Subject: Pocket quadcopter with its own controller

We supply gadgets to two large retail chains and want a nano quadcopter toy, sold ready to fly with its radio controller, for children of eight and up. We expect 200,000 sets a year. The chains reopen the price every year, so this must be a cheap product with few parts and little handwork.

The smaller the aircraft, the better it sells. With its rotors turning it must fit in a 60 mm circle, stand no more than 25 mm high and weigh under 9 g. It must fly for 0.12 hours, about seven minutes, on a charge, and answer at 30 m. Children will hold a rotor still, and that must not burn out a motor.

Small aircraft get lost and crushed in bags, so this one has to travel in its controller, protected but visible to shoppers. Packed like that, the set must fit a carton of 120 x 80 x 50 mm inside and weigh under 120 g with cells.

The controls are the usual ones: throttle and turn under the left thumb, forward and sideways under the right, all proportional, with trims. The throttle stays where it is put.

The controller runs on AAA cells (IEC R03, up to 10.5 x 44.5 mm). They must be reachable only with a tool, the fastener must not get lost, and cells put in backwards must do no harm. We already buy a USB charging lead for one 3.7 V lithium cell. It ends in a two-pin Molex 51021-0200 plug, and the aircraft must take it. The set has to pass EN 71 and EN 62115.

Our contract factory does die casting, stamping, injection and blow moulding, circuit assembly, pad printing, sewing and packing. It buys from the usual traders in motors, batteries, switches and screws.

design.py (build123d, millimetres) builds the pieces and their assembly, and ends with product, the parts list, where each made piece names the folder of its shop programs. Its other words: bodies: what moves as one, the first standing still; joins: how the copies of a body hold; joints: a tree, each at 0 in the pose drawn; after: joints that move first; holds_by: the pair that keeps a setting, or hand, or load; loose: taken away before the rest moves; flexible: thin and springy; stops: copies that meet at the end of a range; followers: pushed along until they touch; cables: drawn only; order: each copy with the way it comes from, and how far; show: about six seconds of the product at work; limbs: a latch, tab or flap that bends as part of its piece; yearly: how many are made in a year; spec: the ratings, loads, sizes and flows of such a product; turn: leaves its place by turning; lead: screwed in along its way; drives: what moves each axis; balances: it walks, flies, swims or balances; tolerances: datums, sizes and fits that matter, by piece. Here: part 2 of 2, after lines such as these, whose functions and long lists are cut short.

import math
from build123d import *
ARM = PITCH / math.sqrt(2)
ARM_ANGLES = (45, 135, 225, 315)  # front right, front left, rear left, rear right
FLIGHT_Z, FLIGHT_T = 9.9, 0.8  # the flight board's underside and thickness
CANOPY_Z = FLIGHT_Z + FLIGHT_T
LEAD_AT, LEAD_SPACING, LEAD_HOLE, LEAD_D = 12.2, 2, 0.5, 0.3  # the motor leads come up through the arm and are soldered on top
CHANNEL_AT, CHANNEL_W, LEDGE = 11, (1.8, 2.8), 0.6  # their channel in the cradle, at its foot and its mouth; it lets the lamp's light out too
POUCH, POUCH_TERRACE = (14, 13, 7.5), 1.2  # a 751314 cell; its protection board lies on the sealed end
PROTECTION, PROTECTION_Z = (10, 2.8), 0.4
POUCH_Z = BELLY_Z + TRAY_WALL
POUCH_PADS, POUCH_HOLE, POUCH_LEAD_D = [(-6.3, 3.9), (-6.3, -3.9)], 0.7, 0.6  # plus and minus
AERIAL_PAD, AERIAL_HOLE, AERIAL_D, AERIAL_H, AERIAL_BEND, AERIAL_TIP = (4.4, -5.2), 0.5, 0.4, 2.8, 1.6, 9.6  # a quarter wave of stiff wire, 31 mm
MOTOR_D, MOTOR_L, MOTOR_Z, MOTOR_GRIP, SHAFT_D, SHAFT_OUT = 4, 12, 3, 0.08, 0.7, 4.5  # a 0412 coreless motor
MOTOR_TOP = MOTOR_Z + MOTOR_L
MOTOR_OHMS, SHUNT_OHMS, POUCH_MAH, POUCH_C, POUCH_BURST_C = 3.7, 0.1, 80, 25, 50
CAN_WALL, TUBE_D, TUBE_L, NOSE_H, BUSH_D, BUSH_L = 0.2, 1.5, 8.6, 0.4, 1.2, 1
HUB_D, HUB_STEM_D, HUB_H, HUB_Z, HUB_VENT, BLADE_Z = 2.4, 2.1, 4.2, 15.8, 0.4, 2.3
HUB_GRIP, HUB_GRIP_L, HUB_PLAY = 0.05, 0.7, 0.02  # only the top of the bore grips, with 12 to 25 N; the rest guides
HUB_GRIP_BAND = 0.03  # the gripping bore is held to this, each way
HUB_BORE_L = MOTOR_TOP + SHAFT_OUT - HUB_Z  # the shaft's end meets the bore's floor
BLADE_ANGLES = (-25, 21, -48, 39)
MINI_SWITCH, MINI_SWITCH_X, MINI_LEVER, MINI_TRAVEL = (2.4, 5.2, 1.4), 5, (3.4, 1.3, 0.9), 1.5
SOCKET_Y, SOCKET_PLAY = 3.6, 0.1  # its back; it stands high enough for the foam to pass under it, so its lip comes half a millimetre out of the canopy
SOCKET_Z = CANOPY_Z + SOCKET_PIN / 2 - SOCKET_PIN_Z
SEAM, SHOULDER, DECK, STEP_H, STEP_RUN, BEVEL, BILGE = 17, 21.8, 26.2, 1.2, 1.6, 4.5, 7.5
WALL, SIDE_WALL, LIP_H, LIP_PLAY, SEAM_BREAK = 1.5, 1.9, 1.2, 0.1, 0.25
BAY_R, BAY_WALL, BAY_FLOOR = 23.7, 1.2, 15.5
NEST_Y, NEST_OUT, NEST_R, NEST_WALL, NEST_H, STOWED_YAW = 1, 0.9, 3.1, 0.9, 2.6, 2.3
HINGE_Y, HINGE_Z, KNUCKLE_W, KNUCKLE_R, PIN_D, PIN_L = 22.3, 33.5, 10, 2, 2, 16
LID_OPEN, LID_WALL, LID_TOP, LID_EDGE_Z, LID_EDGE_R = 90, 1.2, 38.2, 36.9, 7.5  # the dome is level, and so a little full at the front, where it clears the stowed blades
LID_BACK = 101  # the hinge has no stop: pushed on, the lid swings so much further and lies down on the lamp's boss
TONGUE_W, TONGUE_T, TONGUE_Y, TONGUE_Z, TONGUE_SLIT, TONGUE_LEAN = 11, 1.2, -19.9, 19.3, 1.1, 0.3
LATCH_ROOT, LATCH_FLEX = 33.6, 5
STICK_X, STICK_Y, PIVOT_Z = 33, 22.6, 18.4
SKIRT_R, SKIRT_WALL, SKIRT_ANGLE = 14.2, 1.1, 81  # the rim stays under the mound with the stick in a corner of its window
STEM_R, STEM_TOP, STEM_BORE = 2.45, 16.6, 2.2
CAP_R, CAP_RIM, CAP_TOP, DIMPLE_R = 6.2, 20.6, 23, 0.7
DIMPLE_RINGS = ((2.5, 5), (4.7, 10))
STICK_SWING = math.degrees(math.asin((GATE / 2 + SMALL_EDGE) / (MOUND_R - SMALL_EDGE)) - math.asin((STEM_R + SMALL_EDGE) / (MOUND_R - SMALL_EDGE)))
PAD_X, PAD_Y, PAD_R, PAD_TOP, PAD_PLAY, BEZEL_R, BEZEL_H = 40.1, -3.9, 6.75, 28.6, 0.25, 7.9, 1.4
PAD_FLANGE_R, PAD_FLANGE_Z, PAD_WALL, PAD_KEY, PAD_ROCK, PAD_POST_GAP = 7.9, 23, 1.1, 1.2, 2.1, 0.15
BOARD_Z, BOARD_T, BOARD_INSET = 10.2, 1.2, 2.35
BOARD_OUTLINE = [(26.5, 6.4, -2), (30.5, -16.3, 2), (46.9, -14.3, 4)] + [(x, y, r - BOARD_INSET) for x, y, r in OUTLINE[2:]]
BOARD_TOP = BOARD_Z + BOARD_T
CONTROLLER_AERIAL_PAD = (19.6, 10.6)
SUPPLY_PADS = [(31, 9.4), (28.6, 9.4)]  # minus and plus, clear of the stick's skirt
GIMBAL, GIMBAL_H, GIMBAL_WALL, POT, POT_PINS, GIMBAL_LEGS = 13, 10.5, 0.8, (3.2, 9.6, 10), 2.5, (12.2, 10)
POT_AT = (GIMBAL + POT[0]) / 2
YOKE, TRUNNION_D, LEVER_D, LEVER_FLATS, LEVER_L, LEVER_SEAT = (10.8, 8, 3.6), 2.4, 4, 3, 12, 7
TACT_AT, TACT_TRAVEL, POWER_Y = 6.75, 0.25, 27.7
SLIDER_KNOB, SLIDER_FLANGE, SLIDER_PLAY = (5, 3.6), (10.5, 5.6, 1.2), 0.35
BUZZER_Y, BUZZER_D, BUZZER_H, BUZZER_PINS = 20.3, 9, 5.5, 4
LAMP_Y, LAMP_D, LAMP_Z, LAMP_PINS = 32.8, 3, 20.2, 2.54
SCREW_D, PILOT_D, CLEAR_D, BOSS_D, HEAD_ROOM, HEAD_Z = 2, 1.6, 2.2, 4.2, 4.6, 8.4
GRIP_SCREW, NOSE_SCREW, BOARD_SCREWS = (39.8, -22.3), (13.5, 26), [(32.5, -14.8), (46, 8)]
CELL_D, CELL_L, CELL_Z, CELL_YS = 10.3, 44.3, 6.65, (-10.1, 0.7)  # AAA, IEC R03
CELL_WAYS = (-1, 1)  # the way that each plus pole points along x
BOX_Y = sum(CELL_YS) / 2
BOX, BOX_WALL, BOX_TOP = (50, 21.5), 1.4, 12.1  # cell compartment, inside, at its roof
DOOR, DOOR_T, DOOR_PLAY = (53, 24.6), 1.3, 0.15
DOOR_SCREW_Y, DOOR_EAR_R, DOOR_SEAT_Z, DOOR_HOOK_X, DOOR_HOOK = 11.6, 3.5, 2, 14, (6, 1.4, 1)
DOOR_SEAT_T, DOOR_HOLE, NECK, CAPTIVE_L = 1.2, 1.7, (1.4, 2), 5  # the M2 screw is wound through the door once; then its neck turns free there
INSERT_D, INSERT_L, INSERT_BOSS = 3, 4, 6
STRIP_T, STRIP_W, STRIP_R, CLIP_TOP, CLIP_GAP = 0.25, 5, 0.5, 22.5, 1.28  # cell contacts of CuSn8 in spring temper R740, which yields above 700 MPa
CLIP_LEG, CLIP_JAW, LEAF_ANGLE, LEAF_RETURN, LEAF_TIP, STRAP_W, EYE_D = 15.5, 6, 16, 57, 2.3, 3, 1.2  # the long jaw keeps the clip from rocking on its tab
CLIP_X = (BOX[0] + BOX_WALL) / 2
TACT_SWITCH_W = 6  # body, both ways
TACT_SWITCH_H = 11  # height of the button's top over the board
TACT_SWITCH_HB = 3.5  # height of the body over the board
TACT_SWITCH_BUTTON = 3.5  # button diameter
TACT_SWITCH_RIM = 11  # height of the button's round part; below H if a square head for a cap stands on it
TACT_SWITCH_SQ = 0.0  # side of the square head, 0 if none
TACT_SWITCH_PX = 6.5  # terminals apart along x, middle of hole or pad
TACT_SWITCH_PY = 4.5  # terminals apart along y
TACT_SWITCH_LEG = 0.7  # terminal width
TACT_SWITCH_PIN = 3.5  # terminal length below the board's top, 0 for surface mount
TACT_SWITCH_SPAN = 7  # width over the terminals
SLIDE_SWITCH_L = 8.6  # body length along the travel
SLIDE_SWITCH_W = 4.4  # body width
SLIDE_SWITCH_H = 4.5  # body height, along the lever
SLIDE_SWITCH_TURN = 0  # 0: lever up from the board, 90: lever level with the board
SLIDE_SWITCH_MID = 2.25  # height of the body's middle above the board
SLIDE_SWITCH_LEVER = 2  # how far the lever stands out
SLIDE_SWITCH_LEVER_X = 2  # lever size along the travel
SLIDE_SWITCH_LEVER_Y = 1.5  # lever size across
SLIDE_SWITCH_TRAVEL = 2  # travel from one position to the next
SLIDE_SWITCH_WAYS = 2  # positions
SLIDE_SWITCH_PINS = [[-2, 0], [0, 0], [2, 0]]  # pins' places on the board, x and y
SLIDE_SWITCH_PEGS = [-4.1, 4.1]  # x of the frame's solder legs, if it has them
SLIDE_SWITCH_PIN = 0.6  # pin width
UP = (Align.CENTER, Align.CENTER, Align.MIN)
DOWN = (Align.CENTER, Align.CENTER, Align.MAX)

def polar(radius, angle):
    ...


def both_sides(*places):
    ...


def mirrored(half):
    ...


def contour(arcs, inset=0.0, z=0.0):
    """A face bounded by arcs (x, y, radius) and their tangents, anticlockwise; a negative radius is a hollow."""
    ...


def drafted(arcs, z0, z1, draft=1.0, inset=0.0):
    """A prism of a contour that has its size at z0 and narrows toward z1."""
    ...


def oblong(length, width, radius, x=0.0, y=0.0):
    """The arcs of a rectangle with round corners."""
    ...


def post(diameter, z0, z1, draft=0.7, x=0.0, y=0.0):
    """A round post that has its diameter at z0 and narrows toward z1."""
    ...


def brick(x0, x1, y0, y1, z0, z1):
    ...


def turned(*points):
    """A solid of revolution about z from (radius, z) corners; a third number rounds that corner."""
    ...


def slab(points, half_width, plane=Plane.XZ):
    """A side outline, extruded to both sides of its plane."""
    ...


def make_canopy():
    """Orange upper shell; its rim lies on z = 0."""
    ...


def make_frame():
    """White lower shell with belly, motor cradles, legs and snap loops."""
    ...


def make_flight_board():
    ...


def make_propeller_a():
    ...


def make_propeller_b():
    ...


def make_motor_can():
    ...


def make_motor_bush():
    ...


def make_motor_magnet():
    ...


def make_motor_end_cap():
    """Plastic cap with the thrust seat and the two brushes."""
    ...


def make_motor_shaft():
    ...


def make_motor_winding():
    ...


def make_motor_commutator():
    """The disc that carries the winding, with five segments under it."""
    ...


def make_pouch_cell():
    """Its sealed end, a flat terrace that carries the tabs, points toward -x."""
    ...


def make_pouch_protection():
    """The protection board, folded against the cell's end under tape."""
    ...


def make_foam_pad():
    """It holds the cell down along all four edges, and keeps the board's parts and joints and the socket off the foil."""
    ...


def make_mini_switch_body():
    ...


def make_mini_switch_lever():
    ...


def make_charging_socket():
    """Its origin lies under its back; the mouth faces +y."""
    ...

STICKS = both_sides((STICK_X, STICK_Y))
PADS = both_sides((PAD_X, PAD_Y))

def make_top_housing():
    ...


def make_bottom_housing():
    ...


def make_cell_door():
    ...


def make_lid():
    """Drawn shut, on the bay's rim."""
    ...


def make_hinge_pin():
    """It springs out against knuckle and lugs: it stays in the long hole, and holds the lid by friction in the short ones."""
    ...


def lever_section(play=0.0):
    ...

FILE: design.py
def make_stick():
    """Skirt, stem and a cap with sixteen dimples; its origin is the pivot. The socket fits the module's 4 mm lever with flats at 3 mm."""
    foot = SKIRT_R * math.cos(math.radians(SKIRT_ANGLE))
    crown, root = (CAP_R - 0.5, CAP_RIM + 0.5), SKIRT_R - 0.8
    sphere = (crown[0] ** 2 + (CAP_TOP - crown[1]) ** 2) / (2 * (CAP_TOP - crown[1]))
    with BuildPart() as stick:
        Sphere(SKIRT_R)
        Sphere(SKIRT_R - SKIRT_WALL, mode=Mode.SUBTRACT)
        split(bisect_by=Plane.XY.offset(foot))
        with BuildSketch(Plane.XZ):
            with BuildLine():
                TangentArc((0, CAP_TOP), crown, tangent=(1, 0))
                TangentArc((CAP_R, CAP_RIM - 0.3), crown, tangent=(0, 1))
                TangentArc((CAP_R, CAP_RIM - 0.3), (CAP_R - 0.5, CAP_RIM - 0.95), tangent=(0, -1))
                ThreePointArc((CAP_R - 0.5, CAP_RIM - 0.95), (3.4, STEM_TOP + 1.8), (STEM_R, STEM_TOP))
                Polyline((STEM_R, STEM_TOP), (STEM_R, root), (0, root), (0, CAP_TOP))
            make_face()
        revolve(axis=Axis.Z)
        for ring, count in ((0, 1), *DIMPLE_RINGS):
            with Locations((0, 0, CAP_TOP - sphere + math.sqrt(sphere ** 2 - ring ** 2) + 0.05)):
                with PolarLocations(ring, count, 18):
                    add(turned((0, -DIMPLE_R), (DIMPLE_R * 0.6, -DIMPLE_R, 0.3), (DIMPLE_R + 0.15, 0.8), (0, 0.8)), mode=Mode.SUBTRACT)

        # hub, socket with its lead-in, and the core in the stem
        add(post(LEVER_D + 2.2, root, LEVER_SEAT, 1))
        extrude(Pos(0, 0, LEVER_SEAT - 1) * lever_section(-0.015), amount=LEVER_L - LEVER_SEAT + 1, mode=Mode.SUBTRACT)
        add(post(LEVER_D + 0.7, LEVER_SEAT - 0.1, LEVER_SEAT + 0.9, 45), mode=Mode.SUBTRACT)
        add(post(STEM_BORE, LEVER_L - 0.1, CAP_RIM, 1), mode=Mode.SUBTRACT)
    return stick.part


def make_trim_pad():
    """Four-way rocker that rests on its four switches; the post keeps them from being pressed all at once. Its origin lies on the board."""
    top, flange, inner = PAD_TOP - BOARD_TOP, PAD_FLANGE_Z - BOARD_TOP, PAD_R - PAD_WALL
    with BuildPart() as pad:
        add(turned((0, top - 0.35), (PAD_R - 0.06, top, 0.7), (PAD_R, flange + PAD_WALL), (PAD_FLANGE_R, flange + PAD_WALL), (PAD_FLANGE_R, flange),
                   (inner, flange), (inner - 0.1, top - 1.6, 0.4), (1.2, top - 1.8), (1, PAD_POST_GAP, 0.8), (0, PAD_POST_GAP)))
        with Locations((0, 0, top - 0.5)):
            with PolarLocations(0, 2, 45, 180):
                add(slab([(-0.25, 0), (0.25, 0), (0.9, 0.7), (-0.9, 0.7)], PAD_R + 1), mode=Mode.SUBTRACT)  # grooves between the sectors
        with BuildSketch(Plane.XY.offset(top - 0.45)):
            with PolarLocations(4.2, 4):
                RegularPolygon(1.2, 3)
        extrude(amount=1, mode=Mode.SUBTRACT)
        with Locations((0, 0, TACT_SWITCH_H)):
            with PolarLocations(TACT_AT, 4):
                Cylinder(1, flange - TACT_SWITCH_H + 0.2, align=UP)  # pushers
        with Locations((0, 0, flange - 0.5)):
            with PolarLocations(PAD_R + 1.2, 2, 45):
                Box(2.2, PAD_KEY + 0.5, 2.5, align=UP, mode=Mode.SUBTRACT)  # keyways
    return pad.part


def make_power_slider():
    """Its origin lies on the table's level, under the switch lever."""
    lever_end = BOARD_Z - SLIDE_SWITCH_H - SLIDE_SWITCH_LEVER
    with BuildPart() as slider:
        add(drafted(oblong(*SLIDER_KNOB, 0.4), WALL + SLIDER_PLAY + 0.1, 0.1, 1))
        add(drafted(oblong(*SLIDER_FLANGE[:2], 0.6), WALL + SLIDER_PLAY, WALL + SLIDER_PLAY + SLIDER_FLANGE[2], 1))
        add(drafted(oblong(SLIDE_SWITCH_LEVER_X + 2.4, SLIDE_SWITCH_LEVER_Y + 2.4, 0.6), WALL + 0.5, BOARD_Z - SLIDE_SWITCH_H - 0.2, 1))
        with Locations((0, 0, lever_end - 1)):
            Box(SLIDE_SWITCH_LEVER_X - 0.04, SLIDE_SWITCH_LEVER_Y - 0.04, 4, align=UP, mode=Mode.SUBTRACT)
        with Locations((0, 0, 0.1)):
            with GridLocations(1.4, 0, 3, 1):
                Cylinder(0.35, 5, rotation=(90, 0, 0), mode=Mode.SUBTRACT)  # thumb grip
    return slider.part


def gimbal_holes():
    """A stick module's frame legs, and the three pins of each potentiometer."""
    legs = [(i * GIMBAL_LEGS[0] / 2, j * GIMBAL_LEGS[1] / 2) for i in (-1, 1) for j in (-1, 1)]
    return legs, [(POT_AT, k * POT_PINS) for k in (-1, 0, 1)], [(k * POT_PINS, -POT_AT) for k in (-1, 0, 1)]


def tact_places():
    return [Pos(x, y, BOARD_TOP) * Rot(0, 0, angle) * Pos(0, TACT_AT) for x, y in PADS for angle in (0, 90, 180, 270)]


def board_holes():
    """Every hole that a screw or a drawn part uses, as x, y, diameter."""
    holes = [(x, y, CLEAR_D) for x, y in both_sides(NOSE_SCREW, *BOARD_SCREWS)]
    legs, across, along = gimbal_holes()
    for x, y in STICKS:
        holes += [(x + u, y + v, 1.3) for u, v in legs] + [(x + u, y + v, 1) for u, v in across + along]
    for place in tact_places():
        holes += [(*tuple((place * Pos(i * TACT_SWITCH_PX / 2, j * TACT_SWITCH_PY / 2)).position)[:2], 1) for i in (-1, 1) for j in (-1, 1)]
    holes += [(x, POWER_Y, 0.9) for x, _ in SLIDE_SWITCH_PINS] + [(x, POWER_Y, 1.5) for x in SLIDE_SWITCH_PEGS]
    return holes + [(x, y, 0.9) for x, y in both_sides((BUZZER_PINS / 2, BUZZER_Y), (LAMP_PINS / 2, LAMP_Y)) + SUPPLY_PADS]


def make_controller_board():
    with BuildPart() as board:
        extrude(contour(mirrored(BOARD_OUTLINE)), amount=BOARD_T, dir=(0, 0, 1))
        add([post(d, -1, BOARD_T + 1, 0, x, y) for x, y, d in board_holes()], mode=Mode.SUBTRACT)
    return board.part


# The stick module: its origin is the pivot
def make_gimbal_body():
    base = BOARD_TOP - PIVOT_Z
    legs, across, along = gimbal_holes()
    with BuildPart() as body:
        with Locations((0, 0, base)):
            Box(GIMBAL, GIMBAL, GIMBAL_H, align=UP)
            with Locations(Pos(POT_AT, 0), Pos(0, -POT_AT) * Rot(0, 0, 90)):
                Box(*POT, align=UP)
            with Locations(*legs, *across, *along):
                Box(0.6, 0.6, 3, align=DOWN)
        with Locations((0, 0, base + 1.5)):
            Box(GIMBAL - 2 * GIMBAL_WALL, GIMBAL - 2 * GIMBAL_WALL, GIMBAL_H, align=UP, mode=Mode.SUBTRACT)
        Cylinder(TRUNNION_D / 2 + 0.04, GIMBAL + 0.2, rotation=(0, 90, 0), mode=Mode.SUBTRACT)
    return body.part


def make_gimbal_yoke():
    with BuildPart() as yoke:
        Box(*YOKE)
        Cylinder(TRUNNION_D / 2 + 0.5, GIMBAL - 2 * GIMBAL_WALL - 0.1, rotation=(0, 90, 0))
        Cylinder(TRUNNION_D / 2, GIMBAL, rotation=(0, 90, 0))
        Box(YOKE[0] - 2.4, LEVER_D + 0.1, YOKE[2] + 1, mode=Mode.SUBTRACT)
        Cylinder(TRUNNION_D / 2 - 0.16, YOKE[1] + 1, rotation=(90, 0, 0), mode=Mode.SUBTRACT)
    return yoke.part


def make_gimbal_lever():
    with BuildPart() as lever:
        add(post(LEVER_D, -3, LEVER_SEAT - 0.5, 0))
        extrude(lever_section(), amount=LEVER_L)
        chamfer(lever.faces().sort_by(Axis.Z)[-1].edges(), 0.3)
        Cylinder(TRUNNION_D / 2 - 0.2, YOKE[1], rotation=(90, 0, 0))
    return lever.part


def make_tact_switch_body():
    side, pin = TACT_SWITCH_W / 2, TACT_SWITCH_PX / 2
    leg = [(side - 0.3, 1), (side - 0.3, 1.3), (side + 0.7, 1.3), (side + 0.7, 0.3), (TACT_SWITCH_SPAN / 2, 0.3), (TACT_SWITCH_SPAN / 2, 0), (side + 0.4, 0), (side + 0.4, 1)]
    if TACT_SWITCH_PIN:  # kinked, so that it holds in the board until it is soldered
        leg = [(side - 0.3, 1), (side - 0.3, 1.3), (pin + 0.15, 1.3), (pin + 0.15, 0), (TACT_SWITCH_SPAN / 2, -1), (pin + 0.15, -2), (pin + 0.1, -TACT_SWITCH_PIN),
               (pin - 0.1, -TACT_SWITCH_PIN), (pin - 0.15, -2), (TACT_SWITCH_SPAN / 2 - 0.3, -1), (pin - 0.15, 0), (pin - 0.15, 1)]
    with BuildPart() as body:
        with Locations((0, 0, (TACT_SWITCH_HB - 0.4) / 2)):
            Box(TACT_SWITCH_W, TACT_SWITCH_W, TACT_SWITCH_HB - 0.4)
        with Locations((0, 0, TACT_SWITCH_HB - 0.2)):
            Box(TACT_SWITCH_W - 0.3, TACT_SWITCH_W - 0.3, 0.4)  # the steel cover
        with Locations(*[(s * 0.38 * TACT_SWITCH_W, t * 0.38 * TACT_SWITCH_W, TACT_SWITCH_HB + 0.1) for s in (-1, 1) for t in (-1, 1)]):
            Cylinder(0.07 * TACT_SWITCH_W, 0.2)  # the pegs that rivet it on
        with Locations((0, 0, TACT_SWITCH_HB)):
            Cylinder(TACT_SWITCH_BUTTON / 2 + 0.1, 2.6, mode=Mode.SUBTRACT)
        for y in (-TACT_SWITCH_PY / 2, TACT_SWITCH_PY / 2):
            with BuildSketch(Plane.XZ.offset(y)):
                with BuildLine():
                    Polyline(*leg, close=True)
                make_face()
                mirror(about=Plane.YZ)
            extrude(amount=TACT_SWITCH_LEG / 2, both=True)
    return body.part


def make_tact_switch_button():
    with BuildPart() as button:
        with Locations((0, 0, TACT_SWITCH_HB - 0.8)):
            Cylinder(TACT_SWITCH_BUTTON / 2, TACT_SWITCH_RIM - TACT_SWITCH_HB + 0.8, align=(Align.CENTER, Align.CENTER, Align.MIN))
        chamfer(button.faces().sort_by(Axis.Z)[-1].edges(), 0.15)
        if TACT_SWITCH_SQ:
            with Locations((0, 0, (TACT_SWITCH_RIM + TACT_SWITCH_H) / 2)):
                Box(TACT_SWITCH_SQ, TACT_SWITCH_SQ, TACT_SWITCH_H - TACT_SWITCH_RIM)  # a cap presses onto it
    return button.part


def make_slide_switch_body():
    run = SLIDE_SWITCH_TRAVEL * (SLIDE_SWITCH_WAYS - 1)
    with BuildPart() as body:
        with Locations(Location((0, 0, SLIDE_SWITCH_MID), (SLIDE_SWITCH_TURN, 0, 0))):
            Box(SLIDE_SWITCH_L - 0.4, SLIDE_SWITCH_W - 0.4, SLIDE_SWITCH_H)  # base
            with Locations((0, 0, 0.4)):
                Box(SLIDE_SWITCH_L, SLIDE_SWITCH_W, SLIDE_SWITCH_H - 0.8)  # steel frame folded round it
            with Locations((0, 0, SLIDE_SWITCH_H / 2)):
                Box(SLIDE_SWITCH_LEVER_X + run + 0.2, SLIDE_SWITCH_LEVER_Y + 0.2, 2, mode=Mode.SUBTRACT)
        with Locations(*[(x, y, -1.2) for x, y in SLIDE_SWITCH_PINS]):
            Box(SLIDE_SWITCH_PIN, 0.4, 4)
        for x in SLIDE_SWITCH_PEGS:
            with Locations((x, 0, -1)):
                Box(0.3, 1.1, 4)
    return body.part


def make_slide_switch_lever():
    with BuildPart() as lever:  # drawn at the -x end of its travel
        with Locations(Location((-SLIDE_SWITCH_TRAVEL * (SLIDE_SWITCH_WAYS - 1) / 2, 0, SLIDE_SWITCH_MID), (SLIDE_SWITCH_TURN, 0, 0))):
            with Locations((0, 0, SLIDE_SWITCH_H / 2 - 0.95)):
                Box(SLIDE_SWITCH_LEVER_X, SLIDE_SWITCH_LEVER_Y, SLIDE_SWITCH_LEVER + 0.95, align=(Align.CENTER, Align.CENTER, Align.MIN))
    return lever.part


def make_buzzer():
    with BuildPart() as buzzer:
        Cylinder(BUZZER_D / 2, BUZZER_H, align=UP)
        with Locations((0, 0, BUZZER_H)):
            Hole(0.8, 1.5)
        with GridLocations(BUZZER_PINS, 0, 2, 1):
            Cylinder(0.3, 3, align=DOWN)
    return buzzer.part


def make_lamp():
    """A 3 mm LED on its stand-off; its origin lies on the board."""
    seat = LAMP_Z - BOARD_TOP
    with BuildPart() as lamp:
        add(turned((0, 0), (2, 0), (2, seat + 1), (LAMP_D / 2, seat + 1), (LAMP_D / 2, seat + 5.2, LAMP_D / 2 - 0.1), (0, seat + 5.2)))
        with GridLocations(LAMP_PINS, 0, 2, 1):
            Box(0.5, 0.5, 3, align=DOWN)
    return lamp.part


# The cells and their contacts
def contact_run():
    """A contact from its outer leg over the wall to the leaf's tip, as the length of each flat and the bend after it."""
    mid, angle = STRIP_R + STRIP_T / 2, math.radians(LEAF_ANGLE)
    reach = BOX[0] / 2 + (BOX_WALL - CLIP_GAP) / 2 - CELL_L / 2 - STRIP_T
    leaf = (reach - 2 * mid * (1 - math.cos(angle))) / math.sin(angle)
    return [(CLIP_LEG, 90), (CLIP_GAP - 2 * STRIP_R, 90), (CLIP_JAW, -LEAF_ANGLE), (leaf, LEAF_RETURN), (LEAF_TIP, 0)]


def contact(width):
    """The contact's section, extruded; its origin is the crown of the wall that it grips, and the leaf stands toward -x."""
    mid = STRIP_R + STRIP_T / 2
    point, heading = Vector((CLIP_GAP + STRIP_T) / 2, -STRIP_R - CLIP_LEG), 90
    with BuildPart() as strip:
        with BuildSketch(Plane.XZ):
            with BuildLine():
                for length, bend in contact_run():
                    point = Line(point, point + polar(length, heading)) @ 1
                    if bend:
                        point = JernArc(point, polar(1, heading), mid, bend) @ 1
                        heading += bend
            trace(line_width=STRIP_T)
        extrude(amount=width / 2, both=True)
    return strip.part


def make_cell_contact():
    with BuildPart() as clip:
        add(contact(STRIP_W))
        with Locations((CLIP_GAP / 2, 0, STRAP_W / 2 - STRIP_R - CLIP_LEG)):
            Cylinder(EYE_D / 2, 1, rotation=(0, 90, 0), mode=Mode.SUBTRACT)  # solder eye
    return clip.part


def make_cell_bridge():
    """Two contacts on one strap: it joins the cells in series."""
    span = CELL_YS[1] - CELL_YS[0]
    foot = -STRIP_R - CLIP_LEG
    with BuildPart() as bridge:
        with GridLocations(0, span, 1, 2):
            add(contact(STRIP_W))
        add(brick(CLIP_GAP / 2, CLIP_GAP / 2 + STRIP_T, -span / 2, span / 2, foot, foot + STRAP_W))
        with Locations((CLIP_GAP / 2, 0, foot + STRAP_W / 2)):
            Cylinder(EYE_D / 2, 1, rotation=(0, 90, 0), mode=Mode.SUBTRACT)  # pilot hole
    return bridge.part


def make_cell():
    """AAA, IEC R03."""
    r = CELL_D / 2
    return turned((0, 0), (r, 0, 0.5), (r, CELL_L - 1.2, 0.5), (1.85, CELL_L - 1.2), (1.85, CELL_L), (0, CELL_L))


def pan_head_screw(*shank):
    """A cross-recessed head on z = 0, over the corners of a shank."""
    with BuildPart() as screw:
        add(turned(*shank, (1.9, 0), (1.9, 1.66, 0.7), (0, 1.66)))
        with Locations((0, 0, 1.66)):
            with PolarLocations(0, 2, 0, 180):
                Box(2, 0.45, 2, mode=Mode.SUBTRACT)
    return screw.part


def tapping_screw(length):
    return pan_head_screw((0, -length), (0.2, -length), (SCREW_D / 2, 1.6 - length), (SCREW_D / 2, 0))


def make_door_screw():
    neck, thread = NECK[0] / 2, SCREW_D / 2
    return pan_head_screw((0, -CAPTIVE_L), (thread - 0.25, -CAPTIVE_L), (thread, 0.25 - CAPTIVE_L), (thread, -NECK[1]), (neck, -NECK[1]), (neck, 0))


def make_door_insert():
    with BuildPart() as insert:
        Cylinder(INSERT_D / 2, INSERT_L, align=DOWN)
        Hole(SCREW_D / 2)
    return insert.part


def make_short_screw():
    return tapping_screw(6)


def make_long_screw():
    return tapping_screw(8)


# ======================================================================== the set
CRAFT = Pos(0, NEST_Y, BAY_FLOOR) * Rot(0, 0, STOWED_YAW)
MOTORS = [CRAFT * Rot(0, 0, angle) * Pos(ARM, 0, MOTOR_TOP) for angle in ARM_ANGLES]
PROPS = [CRAFT * Pos(polar(ARM, angle)) * Pos(0, 0, HUB_Z) * Rot(0, 0, turn) for angle, turn in zip(ARM_ANGLES, BLADE_ANGLES)]
POUCH_AT = CRAFT * Pos(0, 0, POUCH_Z)
LID_AT = Pos(0, HINGE_Y, HINGE_Z) * Rot(-LID_OPEN, 0, 0) * Pos(0, -HINGE_Y, -HINGE_Z)
PIVOTS = [Pos(x, y, PIVOT_Z) for x, y in STICKS]
FROM_BELOW = Rot(180, 0, 0)

if __name__ == "__main__":
    can, bush, magnet, end_cap = make_motor_can(), make_motor_bush(), make_motor_magnet(), make_motor_end_cap()
    shaft, winding, commutator = make_motor_shaft(), make_motor_winding(), make_motor_commutator()
    prop_a, prop_b = make_propeller_a(), make_propeller_b()
    gimbal, yoke, lever, stick = make_gimbal_body(), make_gimbal_yoke(), make_gimbal_lever(), make_stick()
    pad, tact, button = make_trim_pad(), make_tact_switch_body(), make_tact_switch_button()
    clip, cell, short_screw, long_screw = make_cell_contact(), make_cell(), make_short_screw(), make_long_screw()
    assembly = Compound(children=[
        Location() * make_top_housing(),  # Top housing-1
        Location() * make_bottom_housing(),  # Bottom housing-1
        LID_AT * make_lid(),  # Lid-1
        Pos(-PIN_L / 2, HINGE_Y, HINGE_Z) * Rot(0, 90, 0) * make_hinge_pin(),  # Hinge pin-1
        Pos(0, 0, BOARD_Z) * make_controller_board(),  # Controller board-1
        PIVOTS[0] * gimbal,  # Throttle module-1
        PIVOTS[0] * yoke,  # Throttle yoke-1
        PIVOTS[0] * lever,  # Throttle lever-1
        PIVOTS[1] * gimbal,  # Stick module-1
        PIVOTS[1] * yoke,  # Stick yoke-1
        PIVOTS[1] * lever,  # Stick lever-1
        *[place * stick for place in PIVOTS],  # Stick
        *[Pos(x, y, BOARD_TOP) * pad for x, y in PADS],  # Trim pad
        *[place * tact for place in tact_places()],  # Trim switch
        *[place * button for place in tact_places()],  # Trim button
        Pos(0, POWER_Y, BOARD_Z) * FROM_BELOW * make_slide_switch_body(),  # Power switch-1
        Pos(0, POWER_Y, BOARD_Z) * FROM_BELOW * make_slide_switch_lever(),  # Power lever-1
        Pos(-SLIDE_SWITCH_TRAVEL / 2, POWER_Y) * make_power_slider(),  # Power slider-1
        Pos(0, BUZZER_Y, BOARD_Z) * FROM_BELOW * make_buzzer(),  # Buzzer-1
        Pos(0, LAMP_Y, BOARD_TOP) * make_lamp(),  # Lamp-1
        *[Pos(CLIP_X, y, CLIP_TOP) * clip for y in CELL_YS],  # Cell contact
        Pos(-CLIP_X, BOX_Y, CLIP_TOP) * Rot(0, 0, 180) * make_cell_bridge(),  # Cell bridge-1
        *[Pos(-way * CELL_L / 2, y, CELL_Z) * Rot(0, way * 90, 0) * cell for way, y in zip(CELL_WAYS, CELL_YS)],  # AAA cell
        Location() * make_cell_door(),  # Cell door-1
        *[Pos(x, y, BOARD_Z) * FROM_BELOW * short_screw for x, y in both_sides(*BOARD_SCREWS)],  # Short screw
        Pos(0, DOOR_SCREW_Y, DOOR_SEAT_Z + DOOR_SEAT_T) * FROM_BELOW * make_door_insert(),  # Door insert-1
        Pos(0, DOOR_SCREW_Y, DOOR_SEAT_Z) * FROM_BELOW * make_door_screw(),  # Door screw-1
        *[Pos(x, y, HEAD_Z) * FROM_BELOW * long_screw for x, y in both_sides(GRIP_SCREW, NOSE_SCREW)],  # Long screw
        CRAFT * make_frame(),  # Frame-1
        CRAFT * Pos(0, 0, FLIGHT_Z) * make_flight_board(),  # Flight board-1
        CRAFT * Pos(0, 0, CANOPY_Z) * make_canopy(),  # Canopy-1
        POUCH_AT * make_pouch_cell(),  # Pouch cell-1
        POUCH_AT * make_pouch_protection(),  # Pouch protection-1
        POUCH_AT * Pos(POUCH_TERRACE / 2, 0, POUCH[2]) * make_foam_pad(),  # Foam pad-1
        CRAFT * Pos(MINI_SWITCH_X, 0, CANOPY_Z) * make_mini_switch_body(),  # Flight switch-1
        CRAFT * Pos(MINI_SWITCH_X, -MINI_TRAVEL / 2, CANOPY_Z) * make_mini_switch_lever(),  # Flight lever-1
        CRAFT * Pos(0, SOCKET_Y, SOCKET_Z) * make_charging_socket(),  # Charging socket-1
        *[place * can for place in MOTORS],  # Motor can
        *[place * Pos(0, 0, z) * bush for place in MOTORS for z in (NOSE_H - BUSH_L, -TUBE_L)],  # Motor bush
        *[place * magnet for place in MOTORS],  # Motor magnet
        *[place * end_cap for place in MOTORS],  # Motor end cap
        *[place * shaft for place in MOTORS],  # Motor shaft
        *[place * winding for place in MOTORS],  # Motor winding
        *[place * commutator for place in MOTORS],  # Motor commutator
        *[place * prop_a for place in PROPS[0::2]],  # Propeller A
        *[place * prop_b for place in PROPS[1::2]],  # Propeller B
    ])


def copies(name, *numbers):
    return [f"{name}-{n}" for n in numbers]


def xyz(place, *point):
    return [round(v, 3) for v in (place * Pos(*point)).position]


def way(place, *direction):
    return [round(v, 3) for v in (place * Pos(*direction)).position - place.position]


def cable(body, place, d, finish, *points):
    return {"d": d, "finish": finish, "through": [[body, xyz(place, *at), way(place, *heading)] for at, heading in points]}


WHITE, ORANGE = "#f1eeea plastic", "#ff4a14 plastic"
MOTOR = f"coreless motor 4 x 12, shaft 0.7, 3.7 V, 95000 rpm without load, {MOTOR_OHMS} ohm, 0.25 A running, 1 A stalled"
THROTTLE_MODULE = "two-axis joystick module 16 mm, two 10 k potentiometers, friction brake on the yoke, centring spring on the lever"
STICK_MODULE = "two-axis joystick module 16 mm, two 10 k potentiometers, centring springs on both axes"
TACT = "tactile switch 6 x 6 x 11, through-hole, 1.6 N"
POWER_SWITCH = "slide switch SPDT, 8.6 x 4.4, 2 mm travel, lever 2"
FLIGHT_SWITCH = "miniature slide switch SPDT, 5.2 x 2.4, 1.5 mm travel, surface mount, 0.3 A"
POUCH_CELL = f"lithium polymer pouch cell 751314, 3.7 V, {POUCH_MAH} mAh, {POUCH_C} C, {POUCH_BURST_C} C burst, taped, with a protection board that carries its own thermistor"
ROTORS = ("rotor front right", "rotor front left", "rotor rear left", "rotor rear right")
PROP_COPIES = ("Propeller A-1", "Propeller B-1", "Propeller A-2", "Propeller B-2")
SIDES = ("left", "right")
STICK_AXES = (("throttle", "yaw"), ("pitch", "roll"))
GIMBALS = [[f"{kind} {part}-1" for part in ("module", "yoke", "lever")] for kind in ("Throttle", "Stick")]  # left and right
FOUR, EIGHT = range(1, 5), range(1, 9)
Z_UP, Z_DOWN = [0, 0, 1], [0, 0, -1]
TAKE_OFF = Vector(0, -0.35, 1).normalized()  # up, and away from the open lid


def motor_fixed(n):
    return [f"Motor can-{n}", f"Motor magnet-{n}", f"Motor end cap-{n}", *copies("Motor bush", 2 * n - 1, 2 * n)]


def motor_turning(n):
    return [f"Motor shaft-{n}", f"Motor winding-{n}", f"Motor commutator-{n}"]


def moulded(folder, material, finish):
    return {"folder": folder, "material": material, "finish": finish}


def bought(name, material, finish, grams):
    return {"bought": name, "material": material, "finish": finish, "grams": grams}


def motor_lead(n, side, finish):
    """From the end cap, round its edge and up the cradle's channel to its hole in the arm."""
    low, high, start, bend = side * (CHANNEL_W[0] / 2 - 1.5 * LEAD_D), side * LEAD_SPACING / 2, -0.7, 3 * LEAD_D
    return cable("aircraft", MOTORS[n] * Pos(0, 0, -MOTOR_TOP), LEAD_D, finish, ((start, low, MOTOR_Z), Z_DOWN), ((start - bend, low, MOTOR_Z - bend), (-1, 0, 0)),
                 ((start - 2 * bend, low, MOTOR_Z), Z_UP), ((LEAD_AT - ARM, high, FLIGHT_Z), Z_UP))

def pouch_lead(pad, x, finish):
    """22 mm long, so that the cell lies beside the board while it is soldered; then it folds into a hairpin over the protection board."""
    side, bend, far = math.copysign(1, pad[1]), 3 * POUCH_LEAD_D, -pad[1]
    low = POUCH_Z + PROTECTION_Z + PROTECTION[1] + POUCH_LEAD_D / 2
    return cable("aircraft", CRAFT, POUCH_LEAD_D, finish, ((x, pad[1], low), (0, -side, 0)), ((x, far, low), (0, -side, 0)), ((x, far - side * bend, low + bend), Z_UP),
                 ((x, far, low + 2 * bend), (0, side, 0)), ((x, pad[1] - side * bend, low + 2 * bend), (0, side, 0)), ((*pad, FLIGHT_Z), Z_UP))


def flight_aerial():
    """On the side of the board away from the cell: up under the canopy's crown, across it in an S, and out along the opposite arm."""
    bend, east, west, north = AERIAL_BEND, (1, 0, 0), (-1, 0, 0), (0, 1, 0)
    meander = [((i * bend, j * bend, AERIAL_H), heading) for i, j, heading in
               ((1, -2, west), (-1, -2, west), (-2, -1, north), (-1, 0, east), (1, 0, east), (2, 1, north), (1, 2, west), (-1, 2, west))]
    tip = polar(AERIAL_TIP, ARM_ANGLES[1])
    return cable("aircraft", CRAFT * Pos(0, 0, CANOPY_Z), AERIAL_D, "grey pvc", ((*AERIAL_PAD, 0), Z_UP), *meander, ((tip.X, tip.Y, AERIAL_H - 0.7), (-1, 1, 0)))


def supply_lead(y, pad, z, finish):
    """From a contact's solder eye into its hole in the board, with a loop that lets the housings lie side by side."""
    start, eye = CLIP_X + CLIP_GAP / 2 + STRIP_T, CLIP_TOP - STRIP_R - CLIP_LEG + STRAP_W / 2
    return cable("controller", Location(), 0.8, finish, ((start, y, eye), (1, 0, 0)), ((PAD_X - 9, y - 3, z), (1, -1, 0)), ((PAD_X, PAD_Y - 11, z), (1, 0, 0)),
                 ((PAD_X + 6, PAD_Y, z), (0, 1, 0)), ((PAD_X - 3, PAD_Y + 7, z), (-1, 0, 0)), ((pad[0], pad[1] - 3.2, z), (0, 1, 0)), ((*pad, BOARD_Z), Z_UP))


def spun(turns):
    """Neighbouring rotors turn opposite ways."""
    return {rotor: 360 * turns * (-1) ** n for n, rotor in enumerate(ROTORS)}


product = {
    "name": "Pico quadcopter with controller",
    "yearly": 200000,
    "pieces": {
        "Canopy": moulded("canopy", "PP", ORANGE),
        "Frame": moulded("frame", "PP", WHITE),
        "Propeller A": moulded("propeller_a", "PA6", WHITE),
        "Propeller B": moulded("propeller_b", "PA6", WHITE),
        "Flight board": {"folder": "flight_board", "material": "FR4", "finish": "black plastic"},
        "Foam pad": {"folder": "foam_pad", "material": "foam", "finish": "black foam"},
        "Top housing": moulded("top_housing", "ABS", WHITE),
        "Bottom housing": moulded("bottom_housing", "ABS", WHITE),
        "Lid": moulded("lid", "PC", "clear"),
        "Cell door": moulded("cell_door", "ABS", WHITE),
        "Stick": moulded("stick", "ABS", ORANGE),
        "Trim pad": moulded("trim_pad", "ABS", ORANGE),
        "Power slider": moulded("power_slider", "ABS", ORANGE),
        "Controller board": {"folder": "controller_board", "material": "FR4", "finish": "#14602e plastic"},
        "Cell contact": {"folder": "cell_contact", "material": "phosphor bronze", "finish": "nickel", "flexible": True},
        "Cell bridge": {"folder": "cell_bridge", "material": "phosphor bronze", "finish": "nickel", "flexible": True},
        "Motor can": bought(MOTOR, "steel, nickel plated", "nickel", 0.27),
        "Motor bush": bought(MOTOR, "sintered bronze", "bronze", 0.005),
        "Motor magnet": bought(MOTOR, "neodymium magnet", "nickel", 0.19),
        "Motor end cap": bought(MOTOR, "PA6", "black plastic", 0.02),
        "Motor shaft": bought(MOTOR, "stainless steel", "steel", 0.05),
        "Motor winding": bought(MOTOR, "copper", "copper", 0.14),
        "Motor commutator": bought(MOTOR, "PA6 and silver alloy", "brass", 0.015),
        "Pouch cell": bought(POUCH_CELL, "foil pouch, lithium polymer", "silver foil", 2.1),
        "Pouch protection": bought(POUCH_CELL, "circuit board under polyimide tape", "#b8862b plastic", 0.12),
        "Flight switch": bought(FLIGHT_SWITCH, "zinc steel", "zinc steel", 0.06),
        "Flight lever": bought(FLIGHT_SWITCH, "PA6", "#efe0b8 plastic", 0.005),
        "Charging socket": bought("charging socket Molex PicoBlade 53047-0210, 2 pins, 1.25 mm pitch, keyed, 1 A", "PA6", "white plastic", 0.06),
        "Throttle module": bought(THROTTLE_MODULE, "zinc steel", "zinc steel", 3),
        "Throttle yoke": bought(THROTTLE_MODULE, "POM", "white plastic", 0.25),
        "Throttle lever": bought(THROTTLE_MODULE, "POM", "black plastic", 0.3),
        "Stick module": bought(STICK_MODULE, "zinc steel", "zinc steel", 3),
        "Stick yoke": bought(STICK_MODULE, "POM", "white plastic", 0.25),
        "Stick lever": bought(STICK_MODULE, "POM", "black plastic", 0.3),
        "Trim switch": bought(TACT, "PA6", "black plastic", 0.25),
        "Trim button": bought(TACT, "POM", "grey plastic", 0.1),
        "Power switch": bought(POWER_SWITCH, "zinc steel", "zinc steel", 0.37),
        "Power lever": bought(POWER_SWITCH, "POM", "black plastic", 0.02),
        "Buzzer": bought("magnetic buzzer 9 x 5.5, 3 V, 42 ohm, 2.7 kHz", "PBT", "black plastic", 0.7),
        "Lamp": bought("LED 3 mm red, 2 V, 5 mA, on a 9 mm stand-off", "epoxy", "#e8d8d0 plastic", 0.2),
        "AAA cell": {"bought": "CELL AAA", "grams": 11.5},
        "Hinge pin": {**bought(f"coiled spring pin {PIN_D} x {PIN_L}, light duty, ISO 8751", "stainless spring steel 301", "steel", 0.18), "flexible": True},
        "Short screw": {"bought": "TAPPING 2x6"},
        "Long screw": {"bought": "TAPPING 2x8"},
        "Door insert": {"bought": f"INSERT M2x{INSERT_L}"},
        "Door screw": {**bought(f"captive pan head screw M2 x {CAPTIVE_L}, cross recess, neck {NECK[0]} x {NECK[1]}", "zinc steel", "zinc steel", 0.2),
                       "threads": [{"male": True, "d": SCREW_D, "pitch": 0.4, "from": [0, 0, -NECK[1]], "to": [0, 0, -CAPTIVE_L]}]},
    },
    "bodies": {
        "controller": ["Top housing-1", "Bottom housing-1"],
        "lid": ["Lid-1"],
        "power slider": ["Power slider-1", "Power lever-1"],
        **{f"{side} yoke": [yoke] for side, (_, yoke, _) in zip(SIDES, GIMBALS)},
        **{f"{side} stick": [lever, f"Stick-{n}"] for n, side, (_, _, lever) in zip((1, 2), SIDES, GIMBALS)},
        **{f"{side} pad": [f"Trim pad-{n}"] for n, side in enumerate(SIDES, 1)},
        **{f"button {n}": [f"Trim button-{n}"] for n in EIGHT},
        "aircraft": ["Frame-1", "Flight board-1", "Canopy-1", "Pouch cell-1", "Pouch protection-1", "Foam pad-1", "Flight switch-1", "Charging socket-1",
                     *(copy for n in FOUR for copy in motor_fixed(n))],
        "flight lever": ["Flight lever-1"],
        **{rotor: [*motor_turning(n), prop] for n, rotor, prop in zip(FOUR, ROTORS, PROP_COPIES)},
    },
    "joins": [
        ["Canopy-1", "Frame-1", "snap"],
        *[["Foam pad-1", part, "glue"] for part in ("Pouch cell-1", "Flight board-1")],  # self-adhesive on both faces; it also presses the cell on the belly's floor
        ["Pouch protection-1", "Pouch cell-1", "solder"],  # to its tabs, as the pack is sold
        *[[part, "Flight board-1", "solder"] for part in ("Flight switch-1", "Charging socket-1")],
        *[[f"Motor can-{n}", "Frame-1", "press"] for n in FOUR],
        *[[prop, f"Motor shaft-{n}", "press"] for n, prop in zip(FOUR, PROP_COPIES)],
        ["Hinge pin-1", "Top housing-1", "press"],
        ["Door insert-1", "Bottom housing-1", "press"],  # set with heat
        ["Power slider-1", "Power lever-1", "press"],
        *[[f"Stick-{n}", lever, "press"] for n, (_, _, lever) in enumerate(GIMBALS, 1)],  # on two flats; the skirt is captive under its mound
        *[[part, "Controller board-1", "solder"] for part in (*(module for module, _, _ in GIMBALS), *copies("Trim switch", *EIGHT), "Power switch-1", "Buzzer-1", "Lamp-1")],
        # the cell contacts need no join: each is sprung over its tab, lies in its window and is shut in by a rib of the top housing
    ],
    "joints": [
        {"name": "flight", "type": "slide", "on": "controller", "moves": "aircraft", "at": xyz(CRAFT, 0, 0, 0), "axis": list(TAKE_OFF), "range": [0, 75], "loose": True},
        *[{"name": rotor, "type": "hinge", "on": "aircraft", "moves": rotor, "at": xyz(place, 0, 0, 0), "axis": Z_UP, "after": {"flight": 20}} for rotor, place in zip(ROTORS, MOTORS)],
        {"name": "flight switch", "type": "slide", "on": "aircraft", "moves": "flight lever", "at": xyz(CRAFT, MINI_SWITCH_X, 0, CANOPY_Z + MINI_SWITCH[2] / 2),
         "axis": way(CRAFT, 0, 1, 0), "range": [0, MINI_TRAVEL], "holds_by": ["Flight switch-1", "Flight lever-1"]},
        # To shut the lid on the aircraft, its blades are first turned along the bay's wall
        {"name": "lid", "type": "hinge", "on": "controller", "moves": "lid", "at": [0, HINGE_Y, HINGE_Z], "axis": [1, 0, 0], "range": [-LID_BACK, LID_OPEN],
         "after": {"latch": LATCH_FLEX, ROTORS[0]: -20, ROTORS[1]: 21, ROTORS[2]: 7}, "holds_by": ["Hinge pin-1", "Lid-1"]},
        # Only the throttle stays where it is put; yaw, pitch and roll spring back to the middle when the thumb lets go
        *[{"name": f"{name} stick", "type": "hinge", "on": on, "moves": moves, "at": [x, y, PIVOT_Z], "axis": axis, "range": [-STICK_SWING, STICK_SWING],
           "holds_by": GIMBALS[0][:2] if name == "throttle" else "hand"}
          for side, names, (x, y) in zip(SIDES, STICK_AXES, STICKS)
          for name, on, moves, axis in ((names[0], "controller", f"{side} yoke", [-1, 0, 0]), (names[1], f"{side} yoke", f"{side} stick", [0, 1, 0]))],
        *[{"name": f"{side} trim", "type": "ball", "on": "controller", "moves": f"{side} pad", "at": [x, y, DECK - WALL / 2], "axis": Z_UP,
           "range": {"tilt": [-PAD_ROCK, PAD_ROCK], "lean": [-PAD_ROCK, PAD_ROCK], "turn": [-1.5, 1.5]}, "holds_by": "hand"} for side, (x, y) in zip(SIDES, PADS)],
        *[{"name": f"button {n}", "type": "slide", "on": "controller", "moves": f"button {n}", "at": xyz(place, 0, 0, TACT_SWITCH_H), "axis": Z_DOWN, "range": [0, TACT_TRAVEL]}
          for n, place in zip(EIGHT, tact_places())],
        {"name": "power", "type": "slide", "on": "controller", "moves": "power slider", "at": [0, POWER_Y, BOARD_Z - SLIDE_SWITCH_H], "axis": [1, 0, 0], "range": [0, SLIDE_SWITCH_TRAVEL],
         "holds_by": ["Power switch-1", "Power lever-1"]},
    ],
    "limbs": [{"name": "latch", "of": "Lid-1", "box": [[-TONGUE_W / 2 - 0.3, -BAY_R, TONGUE_Z - 1], [TONGUE_W / 2 + 0.3, TONGUE_Y + TONGUE_T + 0.6, LATCH_ROOT]],
               "at": xyz(LID_AT, 0, TONGUE_Y + TONGUE_T / 2 + TONGUE_LEAN, LATCH_ROOT), "axis": [1, 0, 0], "range": [0, LATCH_FLEX]}],
    "followers": [{"joint": f"button {n}", "between": [f"Trim button-{n}", f"Trim pad-{(n + 3) // 4}"], "toward": -1} for n in EIGHT],
    "stops": [
        *[{"joint": "lid", "at": at, "between": ["Lid-1", "Top housing-1"]} for at in (-LID_BACK, LID_OPEN)],
        *[{"joint": f"{name} stick", "at": at, "between": [f"Stick-{n}", "Top housing-1"]} for n, names in enumerate(STICK_AXES, 1) for name in names for at in (-STICK_SWING, STICK_SWING)],
        *[{"joint": "power", "at": at, "between": ["Power lever-1", "Power switch-1"]} for at in (0, SLIDE_SWITCH_TRAVEL)],
        *[{"joint": "flight switch", "at": at, "between": ["Flight lever-1", "Flight switch-1"]} for at in (0, MINI_TRAVEL)],
    ],
    # Direct drive, by estimate: a rotor lifts 3 gf at 51,000 rpm on 0.095 mN m, and the body under it takes a tenth of that. The aircraft hovers at 42,500 rpm on 0.07 mN m.
    # With 0.25 ohm in the cell, full throttle gives 54,000 rpm and 1.6 times the weight at 3.7 V, and twice the weight at 4.2 V. The peak is the torque at the current limit.
    "drives": [{"joint": rotor, "by": [f"Motor can-{n}", f"Motor shaft-{n}"], "rated": 0.00008, "peak": 0.00015, "speed": 324000, "brake": False} for n, rotor in zip(FOUR, ROTORS)],
    "balances": True,
    "tolerances": {name: {"features": [{"at": [(SHAFT_D - HUB_GRIP) / 2, 0, HUB_BORE_L - HUB_GRIP_L / 2], "size": [-HUB_GRIP_BAND, HUB_GRIP_BAND]}]}
                   for name in ("Propeller A", "Propeller B")},
    # Aircraft, VBAT: pouch cell, 3.7 V, 0.63 A in hover and 1.9 A at the current limit, through its protection board and a red and a black lead to J1; the charging socket J2 lies across it.
    #   Each motor: from VBAT through its own pair of leads (M1 to M4) to a low-side transistor (Q1 to Q4) with a freewheel diode, and through a shunt (R12 to R15) to ground.
    #   The processor reads each shunt, holds the mean current to 0.45 A, and stops all four if one rotor is held for 0.3 s. Cell, board and leads bear even four stalled motors, 3.8 A.
    # Aircraft, +3V3: from VBAT through the slide switch and a regulator, 40 mA: processor, inertial sensor, radio with its wire aerial, four lamps.
    #   With the switch off the gates are pulled low and the motors stop. There are no brakes, encoders or fans.
    # Controller, +3V0: two AAA cells, 3 V down to 2 V, 25 mA and 100 mA in a beep, by two leads to J1, a resettable fuse with a diode against reversed cells, and the slide switch:
    #   processor (from 1.8 V; it measures the cells against its own reference and beeps at 2.1 V), radio (from 1.9 V), sticks, trims, buzzer, lamp.
    "cables": [
        *[motor_lead(n, side, f"{colour} pvc") for n in range(4) for side, colour in zip((1, -1), (("white", "black"), ("blue", "red"))[n % 2])],
        *[pouch_lead(pad, (POUCH_TERRACE - POUCH[0] + side * POUCH_LEAD_D) / 2, f"{colour} pvc") for pad, side, colour in zip(POUCH_PADS, (1, -1), ("red", "black"))],
        flight_aerial(),
        cable("controller", Location(), 0.8, "grey pvc", ((*CONTROLLER_AERIAL_PAD, BOARD_TOP), Z_UP), ((22.2, 10.6, BOARD_TOP + 2.6), (1, 0, 0)),
              ((CLIP_X + 2.7, 6, BOARD_TOP + 3.6), (0, -1, 0)), ((CLIP_X + 2.7, -13.3, BOARD_TOP + 3.6), (0, -1, 0))),
        *[supply_lead(y, pad, z, f"{colour} pvc") for y, pad, z, colour in zip(CELL_YS, SUPPLY_PADS, (4, 5.5), ("black", "red"))],
    ],
    "order": [
        {"put": ["Top housing-1"]},
        {"put": ["Lid-1"], "from": Z_UP, "travel": 12},
        {"put": ["Hinge pin-1"], "from": [1, 0, 0], "travel": 17},
        # from here to the door's screw the controller lies face down in a nest
        {"put": copies("Trim pad", 1, 2), "from": Z_DOWN, "travel": 20},
        {"group": "controller board", "steps": [
            {"put": ["Controller board-1"]},
            *[{"put": [f"Trim switch-{n}", f"Trim button-{n}"], "from": Z_UP, "travel": 15} for n in EIGHT],
            *[{"put": unit, "from": Z_UP, "travel": 15} for unit in GIMBALS],
            {"put": ["Lamp-1"], "from": Z_UP, "travel": 15},
            {"put": ["Buzzer-1"], "from": Z_DOWN, "travel": 10},
            {"put": ["Power switch-1", "Power lever-1"], "from": Z_DOWN, "travel": 10},
            {"put": copies("Stick", 1, 2), "from": Z_UP, "travel": 15},
            {"put": ["Power slider-1"], "from": Z_DOWN, "travel": 10}]},
        {"put": ["@controller board"], "from": Z_DOWN, "travel": 35},
        {"put": copies("Short screw", *FOUR), "from": Z_DOWN, "travel": 15},
        {"group": "bottom", "steps": [
            {"put": ["Bottom housing-1"]},
            {"put": ["Door insert-1"], "from": Z_DOWN, "travel": 12},
            {"put": [*copies("Cell contact", 1, 2), "Cell bridge-1"], "from": Z_UP, "travel": 20}]},
        {"put": ["@bottom"], "from": Z_DOWN, "travel": 25},
        {"put": copies("Long screw", *FOUR), "from": Z_DOWN, "travel": 20},
        {"put": copies("AAA cell", 1, 2), "from": Z_DOWN, "travel": 15},
        {"put": ["Cell door-1"], "turn": {"at": [0, BOX_Y - DOOR[1] / 2, DOOR_T], "axis": [1, 0, 0], "angle": -20}, "from": [0, 0.8, -0.6], "travel": 12},
        {"put": ["Door screw-1"], "from": Z_DOWN, "travel": 12, "lead": 0.4, "at": [0, DOOR_SCREW_Y, 0]},
        {"group": "aircraft", "steps": [
            # All soldering is done in the open, in a jig that holds the motors at their height: aerial, motor leads, and last the cell, which is then folded under the board
            {"group": "flight board", "steps": [
                {"put": ["Flight board-1"]},
                {"put": ["Flight switch-1", "Flight lever-1"], "from": Z_UP, "travel": 5},
                {"put": ["Charging socket-1"], "from": Z_UP, "travel": 5},
                *[{"put": motor_fixed(n) + motor_turning(n), "from": Z_DOWN, "travel": 15} for n in FOUR],
                {"group": "cell", "steps": [
                    {"put": ["Pouch cell-1", "Pouch protection-1"]},
                    {"put": ["Foam pad-1"], "from": Z_UP, "travel": 10}]},
                {"put": ["@cell"], "from": Z_DOWN, "travel": 12}]},
            {"put": ["@flight board"]},
            {"put": ["Frame-1"], "from": Z_DOWN, "travel": 15},
            {"put": ["Canopy-1"], "from": Z_UP, "travel": 15},
            {"put": list(PROP_COPIES), "from": Z_UP, "travel": 6}]},
        {"put": ["@aircraft"], "from": list(TAKE_OFF), "travel": 30},
    ],
    "show": [
        {"move": {"power": SLIDE_SWITCH_TRAVEL, "flight switch": MINI_TRAVEL, "throttle stick": -20}, "seconds": 0.6},
        {"move": {"throttle stick": 10, "flight": 20}, "seconds": 0.6},
        {"move": {"throttle stick": 20, "flight": 60, **spun(4)}, "seconds": 1.4, "steady": True},
        {"move": {"pitch stick": 18, "yaw stick": 12, "throttle stick": 0, "flight": 75, **spun(8)}, "seconds": 1.3, "steady": True},
        {"move": {"pitch stick": 0, "roll stick": -18, "yaw stick": 0, "throttle stick": -12, "flight": 20, **spun(12)}, "seconds": 1.5, "steady": True},
        {"move": {"roll stick": 0, "throttle stick": -20, "flight": 0}, "seconds": 0.6},
    ],
    "spec": {"grams": 100, "volts": 3.7, "run_hours": 0.12},
}
